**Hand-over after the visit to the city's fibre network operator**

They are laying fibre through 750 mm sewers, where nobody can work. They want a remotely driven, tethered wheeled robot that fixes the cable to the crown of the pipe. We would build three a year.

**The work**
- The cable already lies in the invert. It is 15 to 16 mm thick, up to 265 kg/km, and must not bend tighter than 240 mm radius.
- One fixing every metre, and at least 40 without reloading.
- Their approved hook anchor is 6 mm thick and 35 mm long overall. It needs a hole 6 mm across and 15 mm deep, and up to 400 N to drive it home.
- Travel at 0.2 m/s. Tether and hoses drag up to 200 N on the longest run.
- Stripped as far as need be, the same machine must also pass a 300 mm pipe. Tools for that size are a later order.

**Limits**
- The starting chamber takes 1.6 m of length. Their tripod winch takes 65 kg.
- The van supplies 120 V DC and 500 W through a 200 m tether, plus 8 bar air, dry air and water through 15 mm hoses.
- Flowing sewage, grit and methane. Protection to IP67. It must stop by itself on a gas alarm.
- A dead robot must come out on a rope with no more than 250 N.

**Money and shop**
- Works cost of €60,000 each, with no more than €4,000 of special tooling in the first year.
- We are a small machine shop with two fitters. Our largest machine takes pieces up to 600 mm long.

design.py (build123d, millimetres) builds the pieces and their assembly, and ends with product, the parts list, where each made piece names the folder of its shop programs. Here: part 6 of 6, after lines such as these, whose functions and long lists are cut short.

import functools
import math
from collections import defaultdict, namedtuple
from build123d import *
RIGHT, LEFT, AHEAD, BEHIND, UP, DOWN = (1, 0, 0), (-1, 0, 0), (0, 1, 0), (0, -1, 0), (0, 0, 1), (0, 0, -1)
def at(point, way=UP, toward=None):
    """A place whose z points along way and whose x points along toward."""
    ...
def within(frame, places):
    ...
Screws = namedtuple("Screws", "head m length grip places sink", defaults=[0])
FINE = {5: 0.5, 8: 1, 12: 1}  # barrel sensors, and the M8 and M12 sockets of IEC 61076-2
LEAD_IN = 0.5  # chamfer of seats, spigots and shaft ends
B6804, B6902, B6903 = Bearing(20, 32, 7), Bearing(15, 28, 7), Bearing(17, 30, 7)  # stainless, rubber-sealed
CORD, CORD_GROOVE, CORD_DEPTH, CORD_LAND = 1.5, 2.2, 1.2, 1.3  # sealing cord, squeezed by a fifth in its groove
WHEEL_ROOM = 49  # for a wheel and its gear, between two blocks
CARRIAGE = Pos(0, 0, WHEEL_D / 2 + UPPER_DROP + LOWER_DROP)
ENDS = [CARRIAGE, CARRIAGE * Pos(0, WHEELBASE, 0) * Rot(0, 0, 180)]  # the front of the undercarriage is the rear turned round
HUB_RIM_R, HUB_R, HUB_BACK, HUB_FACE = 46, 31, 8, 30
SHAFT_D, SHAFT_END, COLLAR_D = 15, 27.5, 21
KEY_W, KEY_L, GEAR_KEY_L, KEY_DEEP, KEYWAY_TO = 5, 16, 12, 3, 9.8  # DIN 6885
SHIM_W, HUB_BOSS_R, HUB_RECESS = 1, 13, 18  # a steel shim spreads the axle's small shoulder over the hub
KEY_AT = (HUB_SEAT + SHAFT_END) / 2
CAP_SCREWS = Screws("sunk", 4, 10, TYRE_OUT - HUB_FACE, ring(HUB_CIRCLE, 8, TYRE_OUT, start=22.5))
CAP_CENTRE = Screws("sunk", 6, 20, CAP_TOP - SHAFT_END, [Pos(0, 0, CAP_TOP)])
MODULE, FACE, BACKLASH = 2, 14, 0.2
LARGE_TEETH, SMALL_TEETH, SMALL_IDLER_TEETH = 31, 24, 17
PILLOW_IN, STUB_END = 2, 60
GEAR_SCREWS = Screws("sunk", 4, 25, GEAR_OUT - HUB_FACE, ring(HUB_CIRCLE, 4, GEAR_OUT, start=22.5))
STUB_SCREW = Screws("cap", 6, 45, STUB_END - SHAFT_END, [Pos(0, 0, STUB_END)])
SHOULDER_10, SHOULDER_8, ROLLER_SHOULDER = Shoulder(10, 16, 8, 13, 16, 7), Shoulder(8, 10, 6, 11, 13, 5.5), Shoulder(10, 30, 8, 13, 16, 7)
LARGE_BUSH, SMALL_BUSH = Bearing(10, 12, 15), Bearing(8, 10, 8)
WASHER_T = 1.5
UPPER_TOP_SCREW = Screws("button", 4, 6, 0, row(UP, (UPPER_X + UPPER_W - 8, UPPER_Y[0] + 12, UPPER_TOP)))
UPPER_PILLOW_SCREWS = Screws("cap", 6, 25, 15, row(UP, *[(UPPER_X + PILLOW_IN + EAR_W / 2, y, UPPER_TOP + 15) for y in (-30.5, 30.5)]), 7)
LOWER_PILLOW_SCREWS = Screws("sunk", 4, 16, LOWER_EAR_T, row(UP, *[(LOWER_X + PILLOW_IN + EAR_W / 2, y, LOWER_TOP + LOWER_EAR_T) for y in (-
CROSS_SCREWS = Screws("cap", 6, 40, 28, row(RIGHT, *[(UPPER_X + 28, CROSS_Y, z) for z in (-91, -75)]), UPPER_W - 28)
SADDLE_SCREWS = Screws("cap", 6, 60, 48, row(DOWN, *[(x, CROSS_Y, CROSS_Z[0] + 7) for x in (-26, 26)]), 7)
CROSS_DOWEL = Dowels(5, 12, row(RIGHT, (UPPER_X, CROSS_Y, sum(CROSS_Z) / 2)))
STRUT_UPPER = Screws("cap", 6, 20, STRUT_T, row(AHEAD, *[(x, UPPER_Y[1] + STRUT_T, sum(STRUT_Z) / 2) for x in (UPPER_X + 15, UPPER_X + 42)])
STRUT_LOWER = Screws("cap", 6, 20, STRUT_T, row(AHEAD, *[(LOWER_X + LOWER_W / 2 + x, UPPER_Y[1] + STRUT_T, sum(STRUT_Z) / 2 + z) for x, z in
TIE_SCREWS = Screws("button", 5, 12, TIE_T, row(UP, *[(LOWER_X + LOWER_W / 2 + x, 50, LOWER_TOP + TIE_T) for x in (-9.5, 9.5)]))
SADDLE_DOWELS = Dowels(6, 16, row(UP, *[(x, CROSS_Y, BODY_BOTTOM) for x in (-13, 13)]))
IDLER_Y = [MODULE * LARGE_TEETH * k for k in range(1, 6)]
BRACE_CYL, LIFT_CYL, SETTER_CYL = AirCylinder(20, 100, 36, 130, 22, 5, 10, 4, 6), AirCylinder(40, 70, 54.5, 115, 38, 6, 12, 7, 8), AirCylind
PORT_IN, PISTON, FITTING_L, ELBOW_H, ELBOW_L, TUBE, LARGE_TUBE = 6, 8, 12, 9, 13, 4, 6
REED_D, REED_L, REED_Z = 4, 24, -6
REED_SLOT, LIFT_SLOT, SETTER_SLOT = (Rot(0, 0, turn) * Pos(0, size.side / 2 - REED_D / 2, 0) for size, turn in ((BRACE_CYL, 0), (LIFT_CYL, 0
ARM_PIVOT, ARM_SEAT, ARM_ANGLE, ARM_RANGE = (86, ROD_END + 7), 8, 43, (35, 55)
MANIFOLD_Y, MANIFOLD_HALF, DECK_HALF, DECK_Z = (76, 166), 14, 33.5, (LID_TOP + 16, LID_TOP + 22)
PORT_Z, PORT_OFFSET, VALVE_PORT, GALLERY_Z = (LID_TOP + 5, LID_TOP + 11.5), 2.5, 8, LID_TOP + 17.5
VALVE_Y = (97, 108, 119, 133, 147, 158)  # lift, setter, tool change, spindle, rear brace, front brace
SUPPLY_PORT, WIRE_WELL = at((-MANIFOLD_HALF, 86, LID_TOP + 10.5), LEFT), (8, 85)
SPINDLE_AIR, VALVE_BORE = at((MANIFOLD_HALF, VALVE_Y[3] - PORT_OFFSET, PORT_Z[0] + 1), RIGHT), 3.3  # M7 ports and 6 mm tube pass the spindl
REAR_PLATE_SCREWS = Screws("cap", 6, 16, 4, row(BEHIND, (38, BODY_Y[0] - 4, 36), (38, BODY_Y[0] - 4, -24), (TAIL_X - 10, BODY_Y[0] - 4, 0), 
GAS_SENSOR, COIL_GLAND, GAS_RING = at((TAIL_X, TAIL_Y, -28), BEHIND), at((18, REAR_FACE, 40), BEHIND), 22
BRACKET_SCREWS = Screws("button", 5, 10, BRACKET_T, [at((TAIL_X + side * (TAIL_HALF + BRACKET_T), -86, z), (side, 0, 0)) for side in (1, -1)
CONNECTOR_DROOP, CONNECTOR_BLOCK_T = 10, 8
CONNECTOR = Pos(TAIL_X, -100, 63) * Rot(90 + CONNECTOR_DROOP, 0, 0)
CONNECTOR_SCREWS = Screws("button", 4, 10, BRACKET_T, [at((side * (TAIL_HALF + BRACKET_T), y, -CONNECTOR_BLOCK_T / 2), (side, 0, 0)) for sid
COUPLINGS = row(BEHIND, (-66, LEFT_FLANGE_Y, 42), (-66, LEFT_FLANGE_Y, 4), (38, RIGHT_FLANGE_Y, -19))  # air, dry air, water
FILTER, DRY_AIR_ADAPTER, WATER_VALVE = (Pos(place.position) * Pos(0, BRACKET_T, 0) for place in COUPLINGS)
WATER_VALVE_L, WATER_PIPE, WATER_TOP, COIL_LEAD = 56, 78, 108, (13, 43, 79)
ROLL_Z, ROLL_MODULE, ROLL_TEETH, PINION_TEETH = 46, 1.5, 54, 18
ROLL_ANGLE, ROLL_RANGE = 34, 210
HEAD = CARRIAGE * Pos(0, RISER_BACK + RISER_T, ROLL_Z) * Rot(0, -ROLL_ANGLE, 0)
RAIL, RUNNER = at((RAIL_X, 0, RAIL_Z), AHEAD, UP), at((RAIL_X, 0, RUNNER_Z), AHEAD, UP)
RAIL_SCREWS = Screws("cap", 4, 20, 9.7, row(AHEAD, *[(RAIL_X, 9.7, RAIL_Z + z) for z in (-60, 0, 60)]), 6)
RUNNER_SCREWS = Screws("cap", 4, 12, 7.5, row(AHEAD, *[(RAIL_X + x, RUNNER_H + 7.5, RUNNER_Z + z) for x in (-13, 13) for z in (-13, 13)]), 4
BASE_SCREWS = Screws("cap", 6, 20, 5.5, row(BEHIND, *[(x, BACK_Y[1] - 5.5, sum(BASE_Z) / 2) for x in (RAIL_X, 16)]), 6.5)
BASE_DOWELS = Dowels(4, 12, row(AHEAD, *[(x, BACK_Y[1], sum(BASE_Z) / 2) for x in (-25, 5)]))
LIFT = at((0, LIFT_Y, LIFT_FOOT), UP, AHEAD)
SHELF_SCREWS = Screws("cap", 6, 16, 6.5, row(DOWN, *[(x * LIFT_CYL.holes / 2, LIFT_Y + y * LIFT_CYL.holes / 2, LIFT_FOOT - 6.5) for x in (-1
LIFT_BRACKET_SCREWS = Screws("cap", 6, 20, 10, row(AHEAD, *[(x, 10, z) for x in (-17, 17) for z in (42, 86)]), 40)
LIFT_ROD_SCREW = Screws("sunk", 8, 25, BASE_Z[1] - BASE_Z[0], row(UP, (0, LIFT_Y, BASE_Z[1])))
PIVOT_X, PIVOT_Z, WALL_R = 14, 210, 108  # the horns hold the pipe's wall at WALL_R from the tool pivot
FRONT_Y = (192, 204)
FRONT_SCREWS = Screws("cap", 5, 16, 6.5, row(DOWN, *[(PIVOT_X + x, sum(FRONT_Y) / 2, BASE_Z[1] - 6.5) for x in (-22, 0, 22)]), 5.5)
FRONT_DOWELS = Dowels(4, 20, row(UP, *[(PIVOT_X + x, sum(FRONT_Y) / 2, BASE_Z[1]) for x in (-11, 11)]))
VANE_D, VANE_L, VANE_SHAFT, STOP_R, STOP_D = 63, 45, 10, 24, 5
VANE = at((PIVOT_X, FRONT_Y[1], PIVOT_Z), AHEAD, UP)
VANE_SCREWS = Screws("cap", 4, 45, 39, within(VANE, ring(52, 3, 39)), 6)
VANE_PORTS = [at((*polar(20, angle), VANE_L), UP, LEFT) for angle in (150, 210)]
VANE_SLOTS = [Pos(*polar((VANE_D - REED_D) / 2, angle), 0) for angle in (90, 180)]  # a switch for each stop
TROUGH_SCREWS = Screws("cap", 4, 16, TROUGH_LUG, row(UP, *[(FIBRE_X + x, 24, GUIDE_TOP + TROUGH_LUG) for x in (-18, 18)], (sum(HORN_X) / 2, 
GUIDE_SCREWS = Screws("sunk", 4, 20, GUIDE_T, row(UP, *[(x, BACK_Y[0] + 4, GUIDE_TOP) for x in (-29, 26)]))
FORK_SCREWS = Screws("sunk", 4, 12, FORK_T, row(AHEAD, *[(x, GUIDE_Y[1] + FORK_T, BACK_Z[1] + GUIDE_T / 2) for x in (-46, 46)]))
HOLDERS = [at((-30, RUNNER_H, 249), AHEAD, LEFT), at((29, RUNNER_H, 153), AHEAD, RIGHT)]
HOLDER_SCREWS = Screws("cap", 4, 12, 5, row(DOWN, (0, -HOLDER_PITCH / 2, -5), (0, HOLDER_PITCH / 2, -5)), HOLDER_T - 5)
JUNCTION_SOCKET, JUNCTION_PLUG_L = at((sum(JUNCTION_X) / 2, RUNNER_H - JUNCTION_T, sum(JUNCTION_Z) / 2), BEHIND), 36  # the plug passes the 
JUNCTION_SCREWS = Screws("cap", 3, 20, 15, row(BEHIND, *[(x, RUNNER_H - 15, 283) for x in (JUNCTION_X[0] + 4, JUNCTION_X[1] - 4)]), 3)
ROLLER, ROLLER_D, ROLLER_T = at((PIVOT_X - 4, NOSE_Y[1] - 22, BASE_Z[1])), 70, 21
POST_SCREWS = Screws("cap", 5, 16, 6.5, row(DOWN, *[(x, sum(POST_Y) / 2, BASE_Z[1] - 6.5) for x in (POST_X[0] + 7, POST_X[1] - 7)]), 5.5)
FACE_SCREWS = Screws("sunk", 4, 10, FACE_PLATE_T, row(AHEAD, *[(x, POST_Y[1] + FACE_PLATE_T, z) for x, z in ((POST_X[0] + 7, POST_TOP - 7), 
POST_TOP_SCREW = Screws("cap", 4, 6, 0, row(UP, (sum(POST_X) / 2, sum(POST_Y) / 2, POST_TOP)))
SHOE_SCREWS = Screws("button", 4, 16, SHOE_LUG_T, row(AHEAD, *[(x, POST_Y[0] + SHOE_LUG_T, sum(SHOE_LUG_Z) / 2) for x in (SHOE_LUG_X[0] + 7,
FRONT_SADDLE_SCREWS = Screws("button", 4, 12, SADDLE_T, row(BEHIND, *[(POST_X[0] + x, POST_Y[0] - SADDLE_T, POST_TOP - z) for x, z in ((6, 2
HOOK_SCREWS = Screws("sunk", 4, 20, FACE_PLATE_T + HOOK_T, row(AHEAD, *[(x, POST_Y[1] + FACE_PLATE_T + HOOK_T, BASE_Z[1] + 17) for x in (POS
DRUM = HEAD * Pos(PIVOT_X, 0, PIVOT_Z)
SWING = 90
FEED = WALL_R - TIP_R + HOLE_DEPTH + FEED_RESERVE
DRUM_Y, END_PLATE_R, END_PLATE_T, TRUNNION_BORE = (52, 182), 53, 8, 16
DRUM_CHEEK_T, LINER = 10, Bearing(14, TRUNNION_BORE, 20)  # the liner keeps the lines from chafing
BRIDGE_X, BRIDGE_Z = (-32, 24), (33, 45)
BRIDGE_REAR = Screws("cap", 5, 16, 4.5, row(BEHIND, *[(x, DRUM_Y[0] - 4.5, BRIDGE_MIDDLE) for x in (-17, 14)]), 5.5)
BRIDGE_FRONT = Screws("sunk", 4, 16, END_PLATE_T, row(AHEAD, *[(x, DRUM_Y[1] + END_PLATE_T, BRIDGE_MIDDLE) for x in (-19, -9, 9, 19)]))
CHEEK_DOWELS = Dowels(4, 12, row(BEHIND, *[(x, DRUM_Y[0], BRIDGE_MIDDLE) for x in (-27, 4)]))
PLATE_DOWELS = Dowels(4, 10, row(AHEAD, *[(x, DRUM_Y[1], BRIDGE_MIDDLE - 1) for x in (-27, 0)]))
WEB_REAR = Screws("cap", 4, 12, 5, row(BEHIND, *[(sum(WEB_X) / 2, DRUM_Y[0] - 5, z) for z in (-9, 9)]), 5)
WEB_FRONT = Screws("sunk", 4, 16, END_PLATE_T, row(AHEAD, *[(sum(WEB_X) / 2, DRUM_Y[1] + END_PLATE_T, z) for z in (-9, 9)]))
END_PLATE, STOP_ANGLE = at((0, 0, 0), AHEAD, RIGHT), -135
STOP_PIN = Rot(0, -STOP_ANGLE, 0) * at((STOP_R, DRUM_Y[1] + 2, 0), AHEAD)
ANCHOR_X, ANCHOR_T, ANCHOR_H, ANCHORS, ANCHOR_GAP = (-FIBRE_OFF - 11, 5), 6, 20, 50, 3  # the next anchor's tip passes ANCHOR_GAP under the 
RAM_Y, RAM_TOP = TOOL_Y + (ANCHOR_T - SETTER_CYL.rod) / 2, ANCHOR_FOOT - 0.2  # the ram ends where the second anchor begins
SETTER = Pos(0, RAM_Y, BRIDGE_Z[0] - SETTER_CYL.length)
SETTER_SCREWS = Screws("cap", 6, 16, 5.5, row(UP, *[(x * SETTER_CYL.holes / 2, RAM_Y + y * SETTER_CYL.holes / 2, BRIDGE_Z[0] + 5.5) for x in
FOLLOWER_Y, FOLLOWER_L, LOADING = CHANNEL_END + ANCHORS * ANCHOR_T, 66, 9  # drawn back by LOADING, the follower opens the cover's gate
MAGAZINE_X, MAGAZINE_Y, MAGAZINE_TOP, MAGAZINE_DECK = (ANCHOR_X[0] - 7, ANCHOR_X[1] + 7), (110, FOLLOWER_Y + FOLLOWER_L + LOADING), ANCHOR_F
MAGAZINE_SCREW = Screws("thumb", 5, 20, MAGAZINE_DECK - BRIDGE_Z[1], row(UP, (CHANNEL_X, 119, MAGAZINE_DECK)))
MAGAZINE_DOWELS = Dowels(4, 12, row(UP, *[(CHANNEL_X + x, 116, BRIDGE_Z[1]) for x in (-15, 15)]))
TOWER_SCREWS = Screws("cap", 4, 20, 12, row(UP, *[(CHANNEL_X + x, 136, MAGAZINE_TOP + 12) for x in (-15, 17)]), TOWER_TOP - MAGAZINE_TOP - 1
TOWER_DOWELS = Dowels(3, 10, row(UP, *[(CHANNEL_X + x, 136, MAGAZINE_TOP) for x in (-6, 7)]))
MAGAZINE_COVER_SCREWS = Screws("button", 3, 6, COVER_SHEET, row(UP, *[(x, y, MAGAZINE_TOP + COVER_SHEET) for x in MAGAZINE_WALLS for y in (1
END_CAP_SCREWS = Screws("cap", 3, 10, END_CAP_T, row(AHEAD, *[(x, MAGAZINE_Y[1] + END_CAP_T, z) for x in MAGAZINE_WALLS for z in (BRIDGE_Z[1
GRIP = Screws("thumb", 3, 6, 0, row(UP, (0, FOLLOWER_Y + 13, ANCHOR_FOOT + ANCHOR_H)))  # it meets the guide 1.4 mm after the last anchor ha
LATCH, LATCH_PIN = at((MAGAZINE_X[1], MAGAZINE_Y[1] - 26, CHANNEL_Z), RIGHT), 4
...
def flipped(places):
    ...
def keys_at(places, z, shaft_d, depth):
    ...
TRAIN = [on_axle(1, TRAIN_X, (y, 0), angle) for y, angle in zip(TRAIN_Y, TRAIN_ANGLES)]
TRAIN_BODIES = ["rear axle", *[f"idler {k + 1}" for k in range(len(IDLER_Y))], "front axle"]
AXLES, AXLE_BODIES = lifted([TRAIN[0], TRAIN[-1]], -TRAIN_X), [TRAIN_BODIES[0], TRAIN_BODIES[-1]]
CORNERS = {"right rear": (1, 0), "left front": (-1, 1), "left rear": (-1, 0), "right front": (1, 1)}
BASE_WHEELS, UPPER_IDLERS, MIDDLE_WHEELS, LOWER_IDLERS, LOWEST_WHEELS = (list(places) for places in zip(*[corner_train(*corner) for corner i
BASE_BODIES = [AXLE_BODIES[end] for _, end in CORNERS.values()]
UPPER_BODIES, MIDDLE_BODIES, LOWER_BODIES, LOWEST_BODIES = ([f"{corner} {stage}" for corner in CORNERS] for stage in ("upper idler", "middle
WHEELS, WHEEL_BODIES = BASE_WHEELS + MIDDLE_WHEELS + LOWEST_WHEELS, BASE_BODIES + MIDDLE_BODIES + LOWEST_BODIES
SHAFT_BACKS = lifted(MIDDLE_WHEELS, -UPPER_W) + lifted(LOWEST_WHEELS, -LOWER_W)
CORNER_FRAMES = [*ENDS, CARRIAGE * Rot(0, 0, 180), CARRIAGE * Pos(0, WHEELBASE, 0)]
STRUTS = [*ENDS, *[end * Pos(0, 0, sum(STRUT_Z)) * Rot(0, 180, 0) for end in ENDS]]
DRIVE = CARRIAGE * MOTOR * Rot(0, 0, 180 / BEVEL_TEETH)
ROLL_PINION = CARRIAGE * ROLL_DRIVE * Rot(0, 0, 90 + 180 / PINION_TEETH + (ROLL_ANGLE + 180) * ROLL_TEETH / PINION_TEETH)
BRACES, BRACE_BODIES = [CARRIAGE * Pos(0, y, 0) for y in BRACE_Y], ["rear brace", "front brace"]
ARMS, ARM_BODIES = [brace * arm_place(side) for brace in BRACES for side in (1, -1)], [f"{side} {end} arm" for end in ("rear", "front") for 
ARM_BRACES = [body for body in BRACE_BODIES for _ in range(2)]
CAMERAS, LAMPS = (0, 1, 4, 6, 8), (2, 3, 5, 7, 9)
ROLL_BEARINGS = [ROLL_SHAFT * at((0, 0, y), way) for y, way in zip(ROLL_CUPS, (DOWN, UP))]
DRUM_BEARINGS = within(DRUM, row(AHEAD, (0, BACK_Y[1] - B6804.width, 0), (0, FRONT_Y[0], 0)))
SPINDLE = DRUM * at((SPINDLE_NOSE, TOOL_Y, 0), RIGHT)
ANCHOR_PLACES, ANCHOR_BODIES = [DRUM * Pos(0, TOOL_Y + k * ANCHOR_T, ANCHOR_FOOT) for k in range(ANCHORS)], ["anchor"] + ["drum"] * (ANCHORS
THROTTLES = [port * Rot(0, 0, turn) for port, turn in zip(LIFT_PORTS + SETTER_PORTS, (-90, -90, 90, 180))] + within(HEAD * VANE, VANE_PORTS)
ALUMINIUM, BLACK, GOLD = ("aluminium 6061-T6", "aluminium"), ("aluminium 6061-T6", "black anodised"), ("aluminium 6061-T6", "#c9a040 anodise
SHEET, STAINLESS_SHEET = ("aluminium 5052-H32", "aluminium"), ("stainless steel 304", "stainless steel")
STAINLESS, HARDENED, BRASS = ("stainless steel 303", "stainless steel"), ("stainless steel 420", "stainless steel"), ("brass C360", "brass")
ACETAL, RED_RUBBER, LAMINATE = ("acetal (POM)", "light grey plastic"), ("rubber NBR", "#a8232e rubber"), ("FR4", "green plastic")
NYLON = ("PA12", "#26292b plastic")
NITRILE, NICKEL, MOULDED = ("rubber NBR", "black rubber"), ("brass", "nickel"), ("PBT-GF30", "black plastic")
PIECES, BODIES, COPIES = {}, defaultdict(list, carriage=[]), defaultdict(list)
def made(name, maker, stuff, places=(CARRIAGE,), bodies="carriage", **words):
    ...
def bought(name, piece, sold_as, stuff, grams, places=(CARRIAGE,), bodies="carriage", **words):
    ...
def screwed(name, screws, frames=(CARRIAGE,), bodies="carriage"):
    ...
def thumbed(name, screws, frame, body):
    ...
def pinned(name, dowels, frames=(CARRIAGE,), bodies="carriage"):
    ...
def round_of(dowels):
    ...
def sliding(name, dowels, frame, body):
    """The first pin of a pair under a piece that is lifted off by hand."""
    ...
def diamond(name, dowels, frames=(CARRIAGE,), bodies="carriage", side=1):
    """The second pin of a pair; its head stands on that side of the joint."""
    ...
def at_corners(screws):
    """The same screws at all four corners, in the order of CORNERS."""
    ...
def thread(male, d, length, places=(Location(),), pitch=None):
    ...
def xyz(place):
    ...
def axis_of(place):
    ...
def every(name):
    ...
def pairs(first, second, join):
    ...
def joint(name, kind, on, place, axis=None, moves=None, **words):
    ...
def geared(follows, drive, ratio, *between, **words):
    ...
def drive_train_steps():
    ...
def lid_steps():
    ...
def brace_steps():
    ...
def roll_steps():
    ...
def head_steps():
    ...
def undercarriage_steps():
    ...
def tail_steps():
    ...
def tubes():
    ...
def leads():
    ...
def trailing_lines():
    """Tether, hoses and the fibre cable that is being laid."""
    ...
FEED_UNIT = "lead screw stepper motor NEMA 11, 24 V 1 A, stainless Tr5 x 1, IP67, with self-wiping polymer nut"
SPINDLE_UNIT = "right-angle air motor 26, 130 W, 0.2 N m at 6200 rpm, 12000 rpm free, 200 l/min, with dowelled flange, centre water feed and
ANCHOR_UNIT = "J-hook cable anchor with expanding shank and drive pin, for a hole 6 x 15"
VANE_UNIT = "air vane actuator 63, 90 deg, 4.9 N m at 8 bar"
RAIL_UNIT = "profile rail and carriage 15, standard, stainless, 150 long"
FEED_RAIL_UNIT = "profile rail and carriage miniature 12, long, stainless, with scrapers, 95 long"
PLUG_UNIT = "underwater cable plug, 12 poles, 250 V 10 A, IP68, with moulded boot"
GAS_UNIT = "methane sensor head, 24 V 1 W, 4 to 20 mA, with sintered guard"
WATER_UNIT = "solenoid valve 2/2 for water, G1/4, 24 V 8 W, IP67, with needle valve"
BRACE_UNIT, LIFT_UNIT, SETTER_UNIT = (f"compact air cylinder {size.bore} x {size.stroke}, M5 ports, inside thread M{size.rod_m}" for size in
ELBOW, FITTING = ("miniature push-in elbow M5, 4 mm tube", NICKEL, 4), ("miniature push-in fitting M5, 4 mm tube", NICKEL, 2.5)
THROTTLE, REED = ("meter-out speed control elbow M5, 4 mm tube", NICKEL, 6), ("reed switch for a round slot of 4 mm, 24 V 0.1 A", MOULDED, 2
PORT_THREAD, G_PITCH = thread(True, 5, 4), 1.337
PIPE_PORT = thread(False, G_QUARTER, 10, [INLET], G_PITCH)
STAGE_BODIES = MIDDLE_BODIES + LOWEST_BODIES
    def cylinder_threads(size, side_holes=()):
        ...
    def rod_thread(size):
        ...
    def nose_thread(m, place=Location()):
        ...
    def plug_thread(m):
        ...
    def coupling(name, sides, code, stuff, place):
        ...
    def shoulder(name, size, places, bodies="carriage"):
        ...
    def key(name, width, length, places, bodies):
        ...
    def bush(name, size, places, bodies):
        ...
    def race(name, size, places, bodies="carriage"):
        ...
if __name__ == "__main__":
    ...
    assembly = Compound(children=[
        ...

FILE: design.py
        *made("Lift bracket", make_lift_bracket, ALUMINIUM, [HEAD], "head"),  # Lift bracket
        *screwed("Lift bracket screw", LIFT_BRACKET_SCREWS, [HEAD], "head"),  # Lift bracket screw
        *bought("Rail", make_rail(), RAIL_UNIT, HARDENED, 218, [HEAD * RAIL], "head"),  # Rail
        *screwed("Rail screw", RAIL_SCREWS, [HEAD], "head"),  # Rail screw
        *bought("Runner", make_runner(), RAIL_UNIT, HARDENED, 180, [HEAD * RUNNER], "lift", threads=thread(False, 4, 5, mouths(RUNNER_SCREWS, RUNNER.inverse()))),  # Runner
        *bought("Lift cylinder", make_cylinder(LIFT_CYL, LIFT_SLOT), LIFT_UNIT, ALUMINIUM, 520, [HEAD * LIFT], "head", threads=cylinder_threads(LIFT_CYL)),  # Lift cylinder
        *bought("Lift rod", make_piston_rod(LIFT_CYL), LIFT_UNIT, STAINLESS, 110, [HEAD * LIFT], "lift", threads=rod_thread(LIFT_CYL)),  # Lift rod
        *screwed("Shelf screw", SHELF_SCREWS, [HEAD], "head"),  # Shelf screw
        *bought("Lift sensor", make_dowel(REED_D - 0.1, LIFT_CYL.stroke + 15, 0.3), "position sensor for a round slot of 4 mm, 75 mm range, 24 V 20 mA, 0 to 10 V, IP67", MOULDED, 6, [HEAD * LIFT * LIFT_SLOT * Pos(0, 0, PORT_IN)], "head"),  # Lift sensor
        *bought("Throttle", make_throttle(), *THROTTLE, THROTTLES, ["head"] * 2 + ["drum"] * 2 + ["lift"] * 2, threads=PORT_THREAD),  # Throttle
        *made("Head back", make_head_back, ALUMINIUM, [HEAD], "lift"),  # Head back
        *screwed("Runner screw", RUNNER_SCREWS, [HEAD], "lift"),  # Runner screw
        *made("Head base", make_head_base, ALUMINIUM, [HEAD], "lift"),  # Head base
        *screwed("Base screw", BASE_SCREWS, [HEAD], "lift"),  # Base screw
        *pinned("Base dowel", round_of(BASE_DOWELS), [HEAD], "lift"),  # Base dowel
        *diamond("Base diamond pin", BASE_DOWELS, [HEAD], "lift"),  # Base diamond pin
        *screwed("Lift rod screw", LIFT_ROD_SCREW, [HEAD], "lift"),  # Lift rod screw
        *made("Head front", make_head_front, ALUMINIUM, [HEAD], "lift"),  # Head front
        *screwed("Front screw", FRONT_SCREWS, [HEAD], "lift"),  # Front screw
        *pinned("Front dowel", round_of(FRONT_DOWELS), [HEAD], "lift"),  # Front dowel
        *diamond("Front diamond pin", FRONT_DOWELS, [HEAD], "lift"),  # Front diamond pin
        *race("Drum bearing inner ring", B6804, DRUM_BEARINGS, "drum"),  # Drum bearing inner ring
        *race("Drum bearing outer ring", B6804, DRUM_BEARINGS, "lift"),  # Drum bearing outer ring
        *bought("Vane actuator", make_vane_actuator(), VANE_UNIT, ALUMINIUM, 330, [HEAD * VANE], "lift", threads=thread(False, 5, 7, VANE_PORTS)),  # Vane actuator
        *bought("Vane shaft", make_vane_shaft(), VANE_UNIT, STAINLESS, 30, [DRUM * END_PLATE * Pos(0, 0, FRONT_Y[1])], "drum"),  # Vane shaft
        *screwed("Vane screw", VANE_SCREWS, [HEAD], "lift"),  # Vane screw
        *bought("Vane switch", make_dowel(REED_D - 0.1, REED_L, 0.3), *REED, [HEAD * VANE * slot * Pos(0, 0, VANE_L - REED_L) for slot in VANE_SLOTS], "lift"),  # Vane switch
        *made("Guide bar", make_guide_bar, ALUMINIUM, [HEAD], "lift"),  # Guide bar
        *screwed("Guide screw", GUIDE_SCREWS, [HEAD], "lift"),  # Guide screw
        *made("Guide fork", make_guide_fork, STAINLESS_SHEET, [HEAD], "lift"),  # Guide fork
        *screwed("Fork screw", FORK_SCREWS, [HEAD], "lift"),  # Fork screw
        *made("Optic holder", make_optic_holder, BLACK, within(HEAD, HOLDERS), "lift"),  # Optic holder
        *screwed("Holder screw", HOLDER_SCREWS, within(HEAD, HOLDERS), "lift"),  # Holder screw
        *bought("Junction", make_junction(), "potted cable distributor, 8 ways, with M12 socket of 17 poles, 24 V 2 A, IP68", ("PBT-GF30", "#d9c08a plastic"), 28, [HEAD], "lift", threads=nose_thread(12, JUNCTION_SOCKET)),  # Junction
        *bought("Junction plug", make_junction_plug(), "moulded straight plug M12, 17 poles, 30 V 1.5 A, IP68", MOULDED, 14, [HEAD * JUNCTION_SOCKET], "lift", threads=plug_thread(12)),  # Junction plug
        *screwed("Junction screw", JUNCTION_SCREWS, [HEAD], "lift"),  # Junction screw
        *made("Guide roller", make_guide_roller, ACETAL, [HEAD * ROLLER], "roller"),  # Guide roller
        *shoulder("Roller pin", ROLLER_SHOULDER, [HEAD * ROLLER], "lift"),  # Roller pin
        *made("Guide post", make_guide_post, ALUMINIUM, [HEAD], "lift"),  # Guide post
        *screwed("Post screw", POST_SCREWS, [HEAD], "lift"),  # Post screw
        *screwed("Post top screw", POST_TOP_SCREW, [HEAD], "lift"),  # Post top screw
        *made("Front saddle", make_front_saddle, (SHEET[0], BLACK[1]), [HEAD], "lift"),  # Front saddle
        *screwed("Front saddle screw", FRONT_SADDLE_SCREWS, [HEAD], "lift"),  # Front saddle screw
        *made("Cable shoe", make_cable_shoe, NYLON, [HEAD], "lift"),  # Cable shoe
        *screwed("Shoe screw", SHOE_SCREWS, [HEAD], "lift"),  # Shoe screw
        *made("Cable trough", make_cable_trough, NYLON, [HEAD], "lift"),  # Cable trough
        *screwed("Trough screw", TROUGH_SCREWS, [HEAD], "lift"),  # Trough screw
        *made("Post plate", make_post_plate, STAINLESS_SHEET, [HEAD], "lift"),  # Post plate
        *screwed("Post plate screw", FACE_SCREWS, [HEAD], "lift"),  # Post plate screw
        *made("Guide hook", make_guide_hook, STAINLESS_SHEET, [HEAD], "lift"),  # Guide hook
        *screwed("Hook screw", HOOK_SCREWS, [HEAD], "lift"),  # Hook screw

        *made("Bridge", make_bridge, ALUMINIUM, [DRUM], "drum"),  # Bridge
        *made("Drum cheek", make_drum_cheek, ALUMINIUM, [DRUM], "drum"),  # Drum cheek
        *made("Trunnion", make_trunnion, STAINLESS, [DRUM * END_PLATE], "drum"),  # Trunnion
        *bought("Trunnion liner", tube(LINER.bore, LINER.outside - 0.1, LINER.width, 0.3), "nylon sleeve bush 14 x 16 x 20", ("PA6", "white plastic"), 1.3, [DRUM * at((0, DRUM_Y[0] - LEAD_IN, 0), BEHIND)], "drum"),  # Trunnion liner
        *made("End plate", make_end_plate, ALUMINIUM, [DRUM * END_PLATE], "drum"),  # End plate
        *bought("Stop pin", make_dowel(STOP_D, 12), "ISO2338 5x12", STAINLESS, 0, [DRUM * STOP_PIN], "drum"),  # Stop pin
        *made("Drum web", make_drum_web, ALUMINIUM, [DRUM], "drum"),  # Drum web
        *screwed("Bridge rear screw", BRIDGE_REAR, [DRUM], "drum"),  # Bridge rear screw
        *screwed("Bridge front screw", BRIDGE_FRONT, [DRUM], "drum"),  # Bridge front screw
        *pinned("Cheek dowel", round_of(CHEEK_DOWELS), [DRUM], "drum"),  # Cheek dowel
        *diamond("Cheek diamond pin", CHEEK_DOWELS, [DRUM], "drum"),  # Cheek diamond pin
        *pinned("End plate dowel", round_of(PLATE_DOWELS), [DRUM], "drum"),  # End plate dowel
        *diamond("End plate diamond pin", PLATE_DOWELS, [DRUM], "drum"),  # End plate diamond pin
        *screwed("Web rear screw", WEB_REAR, [DRUM], "drum"),  # Web rear screw
        *screwed("Web front screw", WEB_FRONT, [DRUM], "drum"),  # Web front screw
        *bought("Setter cylinder", make_cylinder(SETTER_CYL, SETTER_SLOT), SETTER_UNIT, ALUMINIUM, 335, [DRUM * SETTER], "drum", threads=cylinder_threads(SETTER_CYL)),  # Setter cylinder
        *bought("Setter rod", make_piston_rod(SETTER_CYL), SETTER_UNIT, STAINLESS, 68, [DRUM * SETTER], "setter", threads=rod_thread(SETTER_CYL)),  # Setter rod
        *screwed("Setter screw", SETTER_SCREWS, [DRUM], "drum"),  # Setter screw
        *made("Ram", make_ram, HARDENED, [DRUM * Pos(0, RAM_Y, 0)], "setter", threads=thread(True, SETTER_CYL.rod_m, 8.5, [Pos(0, 0, BRIDGE_Z[0] + SETTER_CYL.stand - 2.5)])),  # Ram
        *bought("Setter sensor", make_dowel(REED_D - 0.1, SETTER_CYL.stroke + 15, 0.3), "position sensor for a round slot of 4 mm, 50 mm range, 24 V 20 mA, 0 to 10 V, IP67", MOULDED, 5, [DRUM * SETTER * SETTER_SLOT * Pos(0, 0, PORT_IN)], "drum"),  # Setter sensor
        *made("Magazine", make_magazine, BLACK, [DRUM], "drum"),  # Magazine
        *thumbed("Magazine screw", MAGAZINE_SCREW, DRUM, "drum"),  # Magazine screw
        *sliding("Magazine dowel", MAGAZINE_DOWELS, DRUM, "drum"),  # Magazine dowel
        *diamond("Magazine diamond pin", MAGAZINE_DOWELS, [DRUM], "drum"),  # Magazine diamond pin
        *made("Anchor guide", make_anchor_guide, BLACK, [DRUM], "drum"),  # Anchor guide
        *screwed("Anchor guide screw", TOWER_SCREWS, [DRUM], "drum"),  # Anchor guide screw
        *pinned("Anchor guide dowel", round_of(TOWER_DOWELS), [DRUM], "drum"),  # Anchor guide dowel
        *diamond("Anchor guide diamond pin", TOWER_DOWELS, [DRUM], "drum"),  # Anchor guide diamond pin
        *made("Magazine end", make_magazine_end, BLACK, [DRUM], "drum"),  # Magazine end
        *screwed("Magazine end screw", END_CAP_SCREWS, [DRUM], "drum"),  # Magazine end screw
        *bought("Latch", make_latch(), "short index plunger M8, pin 4, with rest position, stainless", STAINLESS, 14, [DRUM * LATCH], "drum", threads=thread(True, 8, 6.5)),  # Latch
        *made("Magazine cover", make_magazine_cover, STAINLESS_SHEET, [DRUM], "drum"),  # Magazine cover
        *screwed("Magazine cover screw", MAGAZINE_COVER_SCREWS, [DRUM], "drum"),  # Magazine cover screw
        *made("Follower", make_follower, ACETAL, [DRUM], "follower"),  # Follower
        *thumbed("Follower grip", GRIP, DRUM, "follower"),  # Follower grip
        *bought("Magazine spring", make_magazine_spring(), "constant-force spring 0.15 x 12 x 450, 13 inside, 7 N, with hooked end, stainless", ("stainless spring steel 301", "stainless steel"), 6.5, [DRUM], "drum"),  # Magazine spring
        *bought("Anchor", make_anchor(), ANCHOR_UNIT, ("PA6", "#d98a2b plastic"), 2.2, ANCHOR_PLACES, ANCHOR_BODIES),  # Anchor
        *bought("Anchor pin", make_anchor_pin(), ANCHOR_UNIT, ("stainless steel 316", "stainless steel"), 1.6, ANCHOR_PLACES, ANCHOR_BODIES),  # Anchor pin
        *made("Sensor block", make_sensor_block, BRASS, [DRUM], "drum"),  # Sensor block
        *screwed("Sensor block screw", SENSOR_SCREWS, [DRUM], "drum"),  # Sensor block screw
        *bought("Anchor sensor", make_barrel_sensor(SENSOR_X[1] - MAGAZINE_X[1] - 1), "diffuse light sensor M5 x 0.5, 24 V 15 mA, IP68", STAINLESS, 4, [DRUM * ANCHOR_SENSOR], "drum", threads=thread(True, 5, SENSOR_X[1] - SENSOR_X[0], pitch=FINE[5])),  # Anchor sensor
        *made("Drill frame", make_drill_frame, ALUMINIUM, [DRUM], "drum"),  # Drill frame
        *screwed("Frame screw", FRAME_SCREWS, [DRUM], "drum"),  # Frame screw
        *screwed("Frame foot screw", FRAME_FOOT_SCREW, [DRUM], "drum"),  # Frame foot screw
        *bought("Home sensor", make_barrel_sensor(SLIDE_X[0] - FRAME_X[0] - 0.6), "inductive sensor M5 x 0.5, 24 V 10 mA, IP68", STAINLESS, 3, [DRUM * HOME_SENSOR], "drum", threads=thread(True, 5, FRAME_X[1] - FRAME_X[0], pitch=FINE[5])),  # Home sensor
        *bought("Feed rail", make_feed_rail(), FEED_RAIL_UNIT, HARDENED, 62, [DRUM * FEED_RAIL], "drum"),  # Feed rail
        *screwed("Feed rail screw", FEED_RAIL_SCREWS, [DRUM], "drum"),  # Feed rail screw
        *bought("Feed carriage", make_feed_carriage(), FEED_RAIL_UNIT, HARDENED, 54, [DRUM * FEED_RAIL], "slide", threads=thread(False, 3, 4, mouths(TRUCK_SCREWS, FEED_RAIL.inverse()))),  # Feed carriage
        *bought("Feed motor", make_feed_motor(), FEED_UNIT, ("steel", "blackened steel"), 160, [DRUM * FEED_MOTOR], "drum", threads=thread(False, 2.5, 4, mouths(FEED_MOTOR_SCREWS, FEED_MOTOR.inverse()))),  # Feed motor
        *bought("Feed screw", make_feed_screw(), FEED_UNIT, STAINLESS, 11, [DRUM * FEED_MOTOR], "feed screw"),  # Feed screw
        *bought("Feed clip", make_e_clip(4, 9, 0.7), "DIN6799 4", STAINLESS, 0, [DRUM * FEED_MOTOR * FEED_CLIP], "feed screw"),  # Feed clip

        *bought("Feed nut", make_feed_nut(), FEED_UNIT, ("acetal (POM)", "#e3cf6a plastic"), 3, [DRUM * FEED_NUT], "slide"),  # Feed nut
        *screwed("Feed motor screw", FEED_MOTOR_SCREWS, [DRUM], "drum"),  # Feed motor screw
        *screwed("Feed nut screw", FEED_NUT_SCREWS, [DRUM], "slide"),  # Feed nut screw
        *made("Drill slide", make_drill_slide, ALUMINIUM, [DRUM], "slide"),  # Drill slide
        *screwed("Carriage screw", TRUCK_SCREWS, [DRUM], "slide"),  # Carriage screw
        *bought("Spindle", make_spindle(), SPINDLE_UNIT, STAINLESS, 290, [DRUM], "slide", threads=thread(False, 7, 7, [SPINDLE_PORT]) + thread(False, 5, 5, [WATER_PORT])),  # Spindle
        *bought("Spindle shaft", make_spindle_shaft(), SPINDLE_UNIT, STAINLESS, 12, [SPINDLE], "spindle", threads=thread(False, 5, 8, [Pos(0, 0, 2)])),  # Spindle shaft
        *screwed("Spindle screw", Screws("set", 5, 8, 0, SPINDLE_SCREWS), [DRUM], "slide"),  # Spindle screw
        *pinned("Spindle dowel", FLANGE_DOWEL, [DRUM], "slide"),  # Spindle dowel
        *screwed("Spindle flange screw", FLANGE_SCREW, [DRUM], "slide"),  # Spindle flange screw
        *bought("Cutter", make_cutter(), "hollow diamond cutter 6 x 20 with M5 shank", ("steel", "nickel"), 5, [SPINDLE], "spindle", threads=thread(True, 5, 7, [Pos(0, 0, 2)])),  # Cutter
        *bought("Water fitting", make_fitting(TUBE), *FITTING, [DRUM * WATER_PORT], "slide", threads=PORT_THREAD),  # Water fitting

        *bought("Hub shim", tube(SHAFT_D, COLLAR_D, SHIM_W), "shim ring 15 x 21 x 1, steel, DIN 988", ("steel", "bright steel"), 1.3, lifted(BASE_WHEELS, HUB_BACK), BASE_BODIES),  # Hub shim
        *made("Wheel hub", make_wheel_hub, GOLD, WHEELS, WHEEL_BODIES),  # Wheel hub
        *made("Tyre", make_tyre, RED_RUBBER, WHEELS, WHEEL_BODIES),  # Tyre
        *key("Wheel key", KEY_W, KEY_L, keys_at(WHEELS, KEY_AT, SHAFT_D, KEY_DEEP), WHEEL_BODIES),  # Wheel key
        *made("Large wheel gear", make_large_wheel_gear, HARDENED, BASE_WHEELS, BASE_BODIES),  # Large wheel gear
        *made("Small wheel gear", make_small_wheel_gear, HARDENED, MIDDLE_WHEELS, MIDDLE_BODIES),  # Small wheel gear
        *screwed("Gear screw", GEAR_SCREWS, WHEELS[:8], WHEEL_BODIES[:8]),  # Gear screw
        *screwed("Stub screw", STUB_SCREW, WHEELS[:8], WHEEL_BODIES[:8]),  # Stub screw
        *made("Hub cap", make_hub_cap, BRASS, LOWEST_WHEELS, LOWEST_BODIES),  # Hub cap
        *screwed("Hub cap screw", CAP_SCREWS, LOWEST_WHEELS, LOWEST_BODIES),  # Hub cap screw
        *screwed("Hub screw", CAP_CENTRE, LOWEST_WHEELS, LOWEST_BODIES),  # Hub screw
        *made("Cross member", make_cross_member, ALUMINIUM, ENDS),  # Cross member
        *screwed("Saddle screw", SADDLE_SCREWS, ENDS),  # Saddle screw
        *pinned("Saddle dowel", round_of(SADDLE_DOWELS), ENDS),  # Saddle dowel
        *diamond("Saddle diamond pin", SADDLE_DOWELS, ENDS, side=-1),  # Saddle diamond pin
        *pinned("Cross dowel", paired(CROSS_DOWEL), ENDS),  # Cross dowel
        *made("Upper block", make_upper_block, ALUMINIUM, ENDS),  # Upper block
        *made("Upper block left", make_upper_block_left, ALUMINIUM, ENDS),  # Upper block left
        *screwed("Cross screw", at_corners(CROSS_SCREWS)),  # Cross screw
        *screwed("Upper block screw", at_corners(UPPER_TOP_SCREW)),  # Upper block screw
        *made("Lower block", make_lower_block, ALUMINIUM, ENDS),  # Lower block
        *made("Lower block left", make_lower_block_left, ALUMINIUM, ENDS),  # Lower block left
        *made("Upper pillow block", make_upper_pillow_block, ALUMINIUM, CORNER_FRAMES),  # Upper pillow block
        *made("Lower pillow block", make_lower_pillow_block, ALUMINIUM, CORNER_FRAMES),  # Lower pillow block
        *screwed("Upper pillow screw", at_corners(UPPER_PILLOW_SCREWS)),  # Upper pillow screw
        *screwed("Lower pillow screw", at_corners(LOWER_PILLOW_SCREWS)),  # Lower pillow screw
        *race("Pillow bearing inner ring", B6902, lifted(WHEELS[:8], WHEEL_ROOM + PILLOW_IN), WHEEL_BODIES[:8]),  # Pillow bearing inner ring
        *race("Pillow bearing outer ring", B6902, lifted(WHEELS[:8], WHEEL_ROOM + PILLOW_IN)),  # Pillow bearing outer ring
        *made("Upper shaft", make_upper_shaft, STAINLESS, MIDDLE_WHEELS, MIDDLE_BODIES),  # Upper shaft
        *made("Lower shaft", make_lower_shaft, STAINLESS, LOWEST_WHEELS, LOWEST_BODIES),  # Lower shaft
        *race("Outer bearing inner ring", B6903, lifted(WHEELS[4:], -B6903.width), STAGE_BODIES),  # Outer bearing inner ring
        *race("Outer bearing outer ring", B6903, lifted(WHEELS[4:], -B6903.width)),  # Outer bearing outer ring
        *race("Inner bearing inner ring", B6902, SHAFT_BACKS, STAGE_BODIES),  # Inner bearing inner ring
        *race("Inner bearing outer ring", B6902, SHAFT_BACKS),  # Inner bearing outer ring
        *made("Large shaft gear", make_large_shaft_gear, HARDENED, lifted(SHAFT_BACKS[:4], -FACE - 1), MIDDLE_BODIES),  # Large shaft gear
        *made("Small shaft gear", make_small_shaft_gear, HARDENED, lifted(SHAFT_BACKS[4:], -FACE - 1), LOWEST_BODIES),  # Small shaft gear
        *key("Gear key", KEY_W, GEAR_KEY_L, [place * gear_key_place(0) * Pos(0, 0, -KEY_DEEP) for place in SHAFT_BACKS], STAGE_BODIES),  # Gear key
        *bought("Shaft washer", tube(6.4, 20, WASHER_T), "large or penny washer M6, 20 x 1.5, stainless", STAINLESS, 3.3, flipped(lifted(SHAFT_BACKS, -FACE - 1)), STAGE_BODIES),  # Shaft washer
        *screwed("Shaft screw", shaft_end_screw(0), SHAFT_BACKS, STAGE_BODIES),  # Shaft screw
        *made("Small idler", make_small_idler, HARDENED, lifted(LOWER_IDLERS, -FACE - 1), LOWER_BODIES),  # Small idler
        *bush("Small bush", SMALL_BUSH, lifted(LOWER_IDLERS, -SMALL_BUSH.width - 1), LOWER_BODIES),  # Small bush
        *shoulder("Upper idler pin", SHOULDER_10, flipped(UPPER_IDLERS)),  # Upper idler pin
        *shoulder("Lower idler pin", SHOULDER_8, flipped(LOWER_IDLERS)),  # Lower idler pin
        *made("Strut", make_strut, ALUMINIUM, STRUTS),  # Strut
        *screwed("Strut upper screw", at_corners(STRUT_UPPER)),  # Strut upper screw
        *screwed("Strut lower screw", at_corners(STRUT_LOWER)),  # Strut lower screw
        *made("Tie", make_tie, SHEET, ENDS),  # Tie
        *screwed("Tie screw", at_corners(TIE_SCREWS)),  # Tie screw

        *made("Rear plate", make_rear_plate, GOLD),  # Rear plate
        *screwed("Rear plate screw", REAR_PLATE_SCREWS),  # Rear plate screw
        *bought("Gas sensor O-ring", make_o_ring(GAS_RING), "ORING 22x1.5", NITRILE, 0, lifted([CARRIAGE * GAS_SENSOR], -CORD_DEPTH / 2)),  # Gas sensor O-ring
        *bought("Gas sensor", make_gas_sensor(), GAS_UNIT, STAINLESS, 260, [CARRIAGE * GAS_SENSOR], threads=thread(True, 20, 10)),  # Gas sensor
        *bought("Sensor guard", make_sensor_guard(), GAS_UNIT, ("stainless steel", "blackened steel"), 30, [CARRIAGE * GAS_SENSOR]),  # Sensor guard
        *made("Left hose bracket", make_left_hose_bracket, SHEET),  # Left hose bracket
        *made("Right hose bracket", make_right_hose_bracket, SHEET),  # Right hose bracket
        *screwed("Bracket screw", BRACKET_SCREWS),  # Bracket screw
        *coupling("Coupling", 0, "round", BRASS, COUPLINGS[0]),  # Coupling
        *coupling("Dry air coupling", 6, "hexagon", BRASS, COUPLINGS[1]),  # Dry air coupling
        *coupling("Water coupling", 8, "octagon", NICKEL, COUPLINGS[2]),  # Water coupling
        *bought("Air filter", make_air_filter(), "angled line filter G1/4, 40 um, outlet for 6 mm tube", BRASS, 110, [CARRIAGE * FILTER], threads=PIPE_PORT),  # Air filter
        *bought("Dry air adapter", make_adapter(), "push-in fitting G1/4 female, 4 mm tube, with 0.5 mm orifice", BRASS, 20, [CARRIAGE * DRY_AIR_ADAPTER], threads=PIPE_PORT),  # Dry air adapter
        *bought("Water valve", make_water_valve(), WATER_UNIT, BRASS, 480, [CARRIAGE * WATER_VALVE], threads=PIPE_PORT + thread(False, 5, 6, [Pos(3, WATER_PIPE, WATER_TOP)])),  # Water valve
        *bought("Valve coil", make_valve_coil(), WATER_UNIT, MOULDED, 140, [CARRIAGE * WATER_VALVE]),  # Valve coil
        *bought("Water elbow", make_elbow(), ELBOW[0], MOULDED, 2, [CARRIAGE * WATER_VALVE * at((3, WATER_PIPE, WATER_TOP), UP, AHEAD)], threads=PORT_THREAD),  # Water elbow
        *made("Connector block", make_connector_block, ALUMINIUM, [CARRIAGE * CONNECTOR]),  # Connector block
        *screwed("Connector screw", CONNECTOR_SCREWS, [CARRIAGE * CONNECTOR]),  # Connector screw
        *bought("Socket", make_socket(), "underwater panel socket M24, 12 poles, 250 V 10 A, IP68", BRASS, 150, [CARRIAGE * CONNECTOR], threads=thread(True, 24, CONNECTOR_BLOCK_T) + thread(True, 30, 16, [Pos(0, 0, 20)])),  # Socket
        *bought("Plug", make_plug(), PLUG_UNIT, BRASS, 340, [CARRIAGE * CONNECTOR], threads=thread(False, 30, 16, [Pos(0, 0, 20)])),  # Plug
        *bought("Boot", make_boot(), PLUG_UNIT, ("rubber CR", "#26292b rubber"), 90, [CARRIAGE * CONNECTOR]),  # Boot
    ])

    WHEEL_JOINTS = list(zip(TRAIN_BODIES[1:] + UPPER_BODIES + MIDDLE_BODIES + LOWER_BODIES + LOWEST_BODIES, TRAIN[1:] + UPPER_IDLERS + MIDDLE_WHEELS + LOWER_IDLERS + LOWEST_WHEELS))
    TRAIN_JOINTS, TRAIN_GEARS = ["travel", *TRAIN_BODIES[1:]], ["Axle gear-1", *every("Large idler")[:len(IDLER_Y)], "Axle gear-2"]
    PAYLOAD = 2  # kg of fibre cable on the guide
    PAIR_SEATS = {"Roll": "Roll housing", "Base": "Head back", "Front": "Head base", "Cheek": "Bridge", "End plate": "Bridge", "Magazine": "Bridge", "Anchor guide": "Magazine", "Saddle": "Housing"}
    DOWEL_SEATS = {f"{pair} {pin}": seat_in for pair, seat_in in PAIR_SEATS.items() for pin in ("dowel", "diamond pin")} | {"Spindle dowel": "Drill slide"}

    product = {
        "name": "Sewer cable-laying robot",
        "yearly": 3,
        "pieces": PIECES,
        "bodies": dict(BODIES),
        # Every screw but the earth and thumb screws is set with medium thread locker, and every thread through a sealed wall with thread sealant; the inner gears run in grease
        "joins": [
            *pairs(every("Tyre"), every("Wheel hub"), "overmould"),
            *pairs(every("Idler pin"), ["Housing-1"] * len(IDLER_Y), "press"),
            *pairs(every("Large bush") + every("Small bush"), every("Large idler") + every("Small idler"), "press"),
            *[[pin, f"{seat_in}-1", "press"] for name, seat_in in DOWEL_SEATS.items() for pin in every(name)],
            *pairs(every("Lift sensor") + every("Setter sensor") + every("Vane switch"), ["Lift cylinder-1", "Setter cylinder-1", "Vane actuator-1", "Vane actuator-1"], "glue"),
            *pairs(every("Axle seal") + every("Roll seal"), every("Seal cap") + ["Roll housing-1", "Roll cover-1"], "press"),
            *pairs(every("Optic housing"), ["Rear camera block-1"] * 4 + ["Pod-1"] * 2 + ["Optic holder-1"] * 2 + ["Optic holder-2"] * 2, "glue"),
            *pairs(every("Window"), every("Optic housing"), "glue"),
            *pairs(every("Camera") + every("Lamp"), [f"Optic housing-{k + 1}" for k in CAMERAS + LAMPS], "glue"),
            *pairs(every("Reed switch"), every("Brace cylinder")[1::2], "glue"),
            *pairs(every("Cross dowel"), ["Cross member-1"] * 2 + ["Cross member-2"] * 2, "press"),
            *pairs(every("Needle bearing"), ["Motor plate-1"] * 2, "press"),
            *pairs(every("Guide bush"), ["Side block-1", "Side block left-1"] * 4, "press"),
            ["Pinion bearing outer ring-1", "Roll cover-1", "press"],
            *pairs(every("Roll bearing outer ring"), ["Roll housing-1", "Roll cover-1"], "press"),
            *pairs(every("Pillow bearing inner ring"), every("Large wheel gear") + every("Small wheel gear"), "press"),
            ["Riser dowel-1", "Roll shaft-1", "press"],
            ["Stop pin-1", "End plate-1", "press"],
            ["Trunnion-1", "Drum cheek-1", "press"],
            ["Trunnion liner-1", "Trunnion-1", "glue"],
            ["Can cap-1", "Motor can-1", "glue"],
            ["Lead bung-1", "Lid-1", "press"],
        ],
        "joints": [
            joint("travel", "hinge", "carriage", AXLES[0], LEFT, "rear axle"),
            joint("travel pinion", "hinge", "carriage", DRIVE),
            *[joint(body, "hinge", "carriage", place, LEFT) for body, place in WHEEL_JOINTS],
            *[joint(body, "slide", "carriage", place, range=[0, BRACE_CYL.stroke]) for body, place in zip(BRACE_BODIES, BRACES)],
            *[joint(body, "hinge", brace, place, AHEAD if k % 2 else BEHIND, range=[angle - ARM_ANGLE for angle in ARM_RANGE], holds_by=[f"Friction shim-{k + 1}", f"Arm stub-{k + 1}"]) for k, (body, brace, place) in enumerate(zip(ARM_BODIES, ARM_BRACES, ARMS))],
            joint("head roll", "hinge", "carriage", ROLL_BEARINGS[1], AHEAD, "head", range=[ROLL_ANGLE - ROLL_RANGE, ROLL_ANGLE + ROLL_RANGE]),
            joint("roll pinion", "hinge", "carriage", ROLL_PINION),
            joint("lift", "slide", "head", HEAD * RUNNER, axis_of(HEAD), range=[0, LIFT_CYL.stroke]),
            joint("tool change", "hinge", "lift", DRUM_BEARINGS[0], BEHIND, "drum", range=[0, SWING]),
            joint("feed", "slide", "drum", DRUM * FEED_MOTOR, moves="slide", range=[0, FEED]),
            joint("feed screw", "hinge", "drum", DRUM * FEED_MOTOR),
            joint("spindle", "hinge", "slide", SPINDLE),
            joint("setter", "slide", "drum", DRUM * SETTER, range=[0, SETTER_CYL.stroke]),
            joint("anchor", "slide", "drum", DRUM * SETTER, range=[0, SETTER_CYL.stroke], comes_out=True),
            joint("follower", "slide", "drum", DRUM * COIL, AHEAD, range=[0, LOADING]),  # with the magazine full; it runs 295 mm the other way as the anchors leave
            joint("roller", "hinge", "lift", HEAD * ROLLER),
        ],
        "stops": [
            *[{"joint": body, "at": angle - ARM_ANGLE, "between": [f"Arm stub-{k + 1}", f"{('Arm', 'Front arm')[k // 2]} block{' left' * (k % 2)}-1"]} for k, body in enumerate(ARM_BODIES) for angle in ARM_RANGE],
            *[{"joint": "tool change", "at": angle, "between": ["Stop pin-1", "Head front-1"]} for angle in (0, SWING)],
        ],
        "couples": [
            geared("travel pinion", "travel", 1, "Mitre pinion-1", "Mitre gear-1"),
            *[geared(TRAIN_JOINTS[k + 1], TRAIN_JOINTS[k], -1, TRAIN_GEARS[k + 1], TRAIN_GEARS[k]) for k in range(len(IDLER_Y) + 1)],
            *[couple for k, (_, end) in enumerate(CORNERS.values()) for couple in (
                geared(UPPER_BODIES[k], TRAIN_JOINTS[-end], -1, f"Large idler-{len(IDLER_Y) + k + 1}", f"Large wheel gear-{k + 1}"),
                geared(MIDDLE_BODIES[k], UPPER_BODIES[k], -1, f"Large shaft gear-{k + 1}", f"Large idler-{len(IDLER_Y) + k + 1}"),
                geared(LOWER_BODIES[k], MIDDLE_BODIES[k], -SMALL_TEETH / SMALL_IDLER_TEETH, f"Small idler-{k + 1}", f"Small wheel gear-{k + 1}"),
                geared(LOWEST_BODIES[k], LOWER_BODIES[k], -SMALL_IDLER_TEETH / SMALL_TEETH, f"Small shaft gear-{k + 1}", f"Small idler-{k + 1}"))],
            geared("roll pinion", "head roll", -ROLL_TEETH / PINION_TEETH, "Roll pinion-1", "Roll gear-1"),
            geared("feed screw", "feed", -360 / FEED_LEAD, "Feed screw-1", "Feed nut-1", unit=True),
        ],
        "followers": [{"joint": "anchor", "between": ["Anchor pin-1", "Ram-1"], "toward": -1}],
        "springs": [{"copy": "Magazine spring-1", "from": ["follower", xyz(DRUM * COIL * Pos(-COIL_D[1] / 2, 0, SPRING_W / 2))], "to": ["drum", xyz(DRUM * Pos(SPRING_X, SPRING_HOOK, SPRING_Z))]}],
        "rolls": {"along": list(AHEAD), "wheels": [[body, tyre] for body, tyre in zip(LOWEST_BODIES, every("Tyre")[8:])], "driven_by": LOWEST_BODIES[0]},
        "drives": [
            {"joint": "travel", "by": ["Travel motor-1", "Travel motor shaft-1"], "rated": 18, "peak": 29, "speed": 275},  # its brake holds under current only, so that a dead robot can be towed
            *[{"joint": body, "by": [f"Brace cylinder-{2 * k + 1}", f"Brace rod-{2 * k + 1}"], "rated": 502, "peak": 502, "speed": 70} for k, body in enumerate(BRACE_BODIES)],  # the force of both cylinders; only the right one is named
            {"joint": "head roll", "by": ["Roll motor-1", "Roll motor shaft-1"], "rated": 30, "peak": 45, "speed": 30, "brake": True},
            {"joint": "lift", "by": ["Lift cylinder-1", "Lift rod-1"], "rated": 754, "peak": 754, "speed": 70},
            {"joint": "tool change", "by": ["Vane actuator-1", "Vane shaft-1"], "rated": 4.9, "peak": 4.9, "speed": 90},
            {"joint": "feed", "by": ["Feed motor-1", "Feed screw-1"], "rated": 120, "peak": 150, "speed": 10},
            {"joint": "spindle", "by": ["Spindle-1", "Spindle shaft-1"], "rated": 0.2, "peak": 0.4, "speed": 37200},
            {"joint": "setter", "by": ["Setter cylinder-1", "Setter rod-1"], "rated": 483, "peak": 483, "speed": 40},
        ],
        "tools": [{"on": "Cable shoe-1", "at": xyz(HEAD * on_shoe(0)), "payload_kg": PAYLOAD}],
        # Supply: the tether brings isolated 120 V DC, 5 A, earth, the stop loop, and an RS-485 and video pair through the socket and the tether gland.
        #   The 120 V pair passes a 6.3 A fuse on its way to the converter. The earth core goes from the socket's shell to a stud in the
        #   housing's floor, and a strap bonds the lid to it.
        # 24 V, 20.8 A: from the converter through a 30 A plug to the drive board. The stop relay (23 A) and behind it an electronic breaker (18 A)
        #   switch the rail VM, which feeds all three motors, both brakes, the six air valves and the water valve: 16 A with all at their peak.
        #   The relay closes without load, and the breaker then charges VM with 1 A. The operator's stop button, the gas trip (over 7.2 mA, or
        #   under 3.3 mA from a dead sensor) or the controller opens both. The controller reads the voltage behind each, so it finds a welded
        #   contact or a shorted transistor; both stay open until it is told to start again.
        # After a stop, or without power: the roll brake falls in, and the wheels are free. The dump valve leaves the air on, so braces, setter and
        #   lift draw in, and the lift's 57 mm take the cutter out of the wall. The robot is then towed back by its eye, against about 150 N.
        #   With a dead gas sensor the controller can stand in for its 4 mA and drive out; it cannot hide a live sensor's alarm.
        # 24 V, 2 A: ahead of the relay, through a resettable fuse, a diode with 6 ms of store, and the ribbon, to the control board and the dump
        #   valve, which vents the robot on command; each lead into the wet has a fuse of its own.
        # 5 V, 1 A: from the control board's regulator, for its logic, the gyroscope and the roll encoder.
        # 5 V, 0.5 A: from the drive board's regulator, for the travel encoder and the stop loop.
        # Drive board: travel motor (four transistors, which their gate driver holds to 11 A; 15 A plug) and its brake;
        #   roll motor (bridge, 3.5 A peak) and its brake, by the can's plug; feed stepper (two bridges, 1 A), by the head cable. A ribbon cable links the two boards.
        # Control board: travel encoder, by the ribbon; multiturn roll encoder, by the socket in the front wall; gas sensor; gyroscope; two reed
        #   switches and the dump valve, by the lid's sockets; six air valves, through the manifold's well; water valve, through the rear plate;
        #   rear and pod cameras and lamps, through the rear block's well; head cameras and lamps, anchor sensor, feed home sensor, position
        # sensors of lift and setter and both vane switches, by the head cable and the junction.
        # Air, 8 bar: upper left hose, filter, dump valve, manifold, one valve each for lift, setter, tool change, spindle and each brace.
        #   Regulators give lift and setter 6 bar, so the braces and the weight hold the tail down. A throttle at each port sets the speed.
        #   With the coils off and the air on, braces, lift and setter draw in and the spindle stops.
        # Dry air, 0.3 bar: lower left hose, orifice, housing with its relief valve, pod; it keeps sewer gas out of both.
        # Water: right hose, solenoid valve, spindle, hollow cutter. Each of the three hoses fits its own coupling only.
        # The lid's leads have 150 mm of slack, so that they are plugged in with the lid beside the housing; it is not drawn, and
        #   a sheathed cable with several cores is drawn as one line
        "cables": leads() + tubes() + trailing_lines(),
        "order": drive_train_steps() + tail_steps() + lid_steps() + brace_steps() + roll_steps() + head_steps() + undercarriage_steps(),
        "show": [
            {"move": {"travel": 300}, "seconds": 1.5},
            {"move": {"rear brace": 72, "front brace": 72, "head roll": ROLL_ANGLE}, "seconds": 1.2},
            {"move": {"lift": 57, "tool change": SWING}, "seconds": 1},
            {"move": {"feed": FEED, "spindle": 1440}, "seconds": 1.2, "steady": True},
            {"move": {"feed": 0, "spindle": 2160}, "seconds": 0.6, "steady": True},
            {"move": {"tool change": 0}, "seconds": 1},
            {"move": {"setter": WALL_R - ANCHOR_H - RAM_TOP}, "seconds": 1},
        ],
        "spec": {
            "grams": 59000,
            "volts": 120,
            "watts": 500,
            "ip": 67,
            "flows": [
                {"of": "air", "bar": 8, "in": xyz(CARRIAGE * SUPPLY_PORT * Pos(0, 0, -7)), "out": xyz(CARRIAGE * Pos(0, VALVE_Y[-1], DECK_Z[1] - 1)), "bore": VALVE_BORE},
                {"of": "air", "bar": 8, "in": xyz(CARRIAGE * Pos(-VALVE_PORT, SPINDLE_AIR.position.Y, DECK_Z[1] - 1)), "out": xyz(CARRIAGE * SPINDLE_AIR * Pos(0, 0, -7)), "bore": VALVE_BORE},
            ],
        },
    }
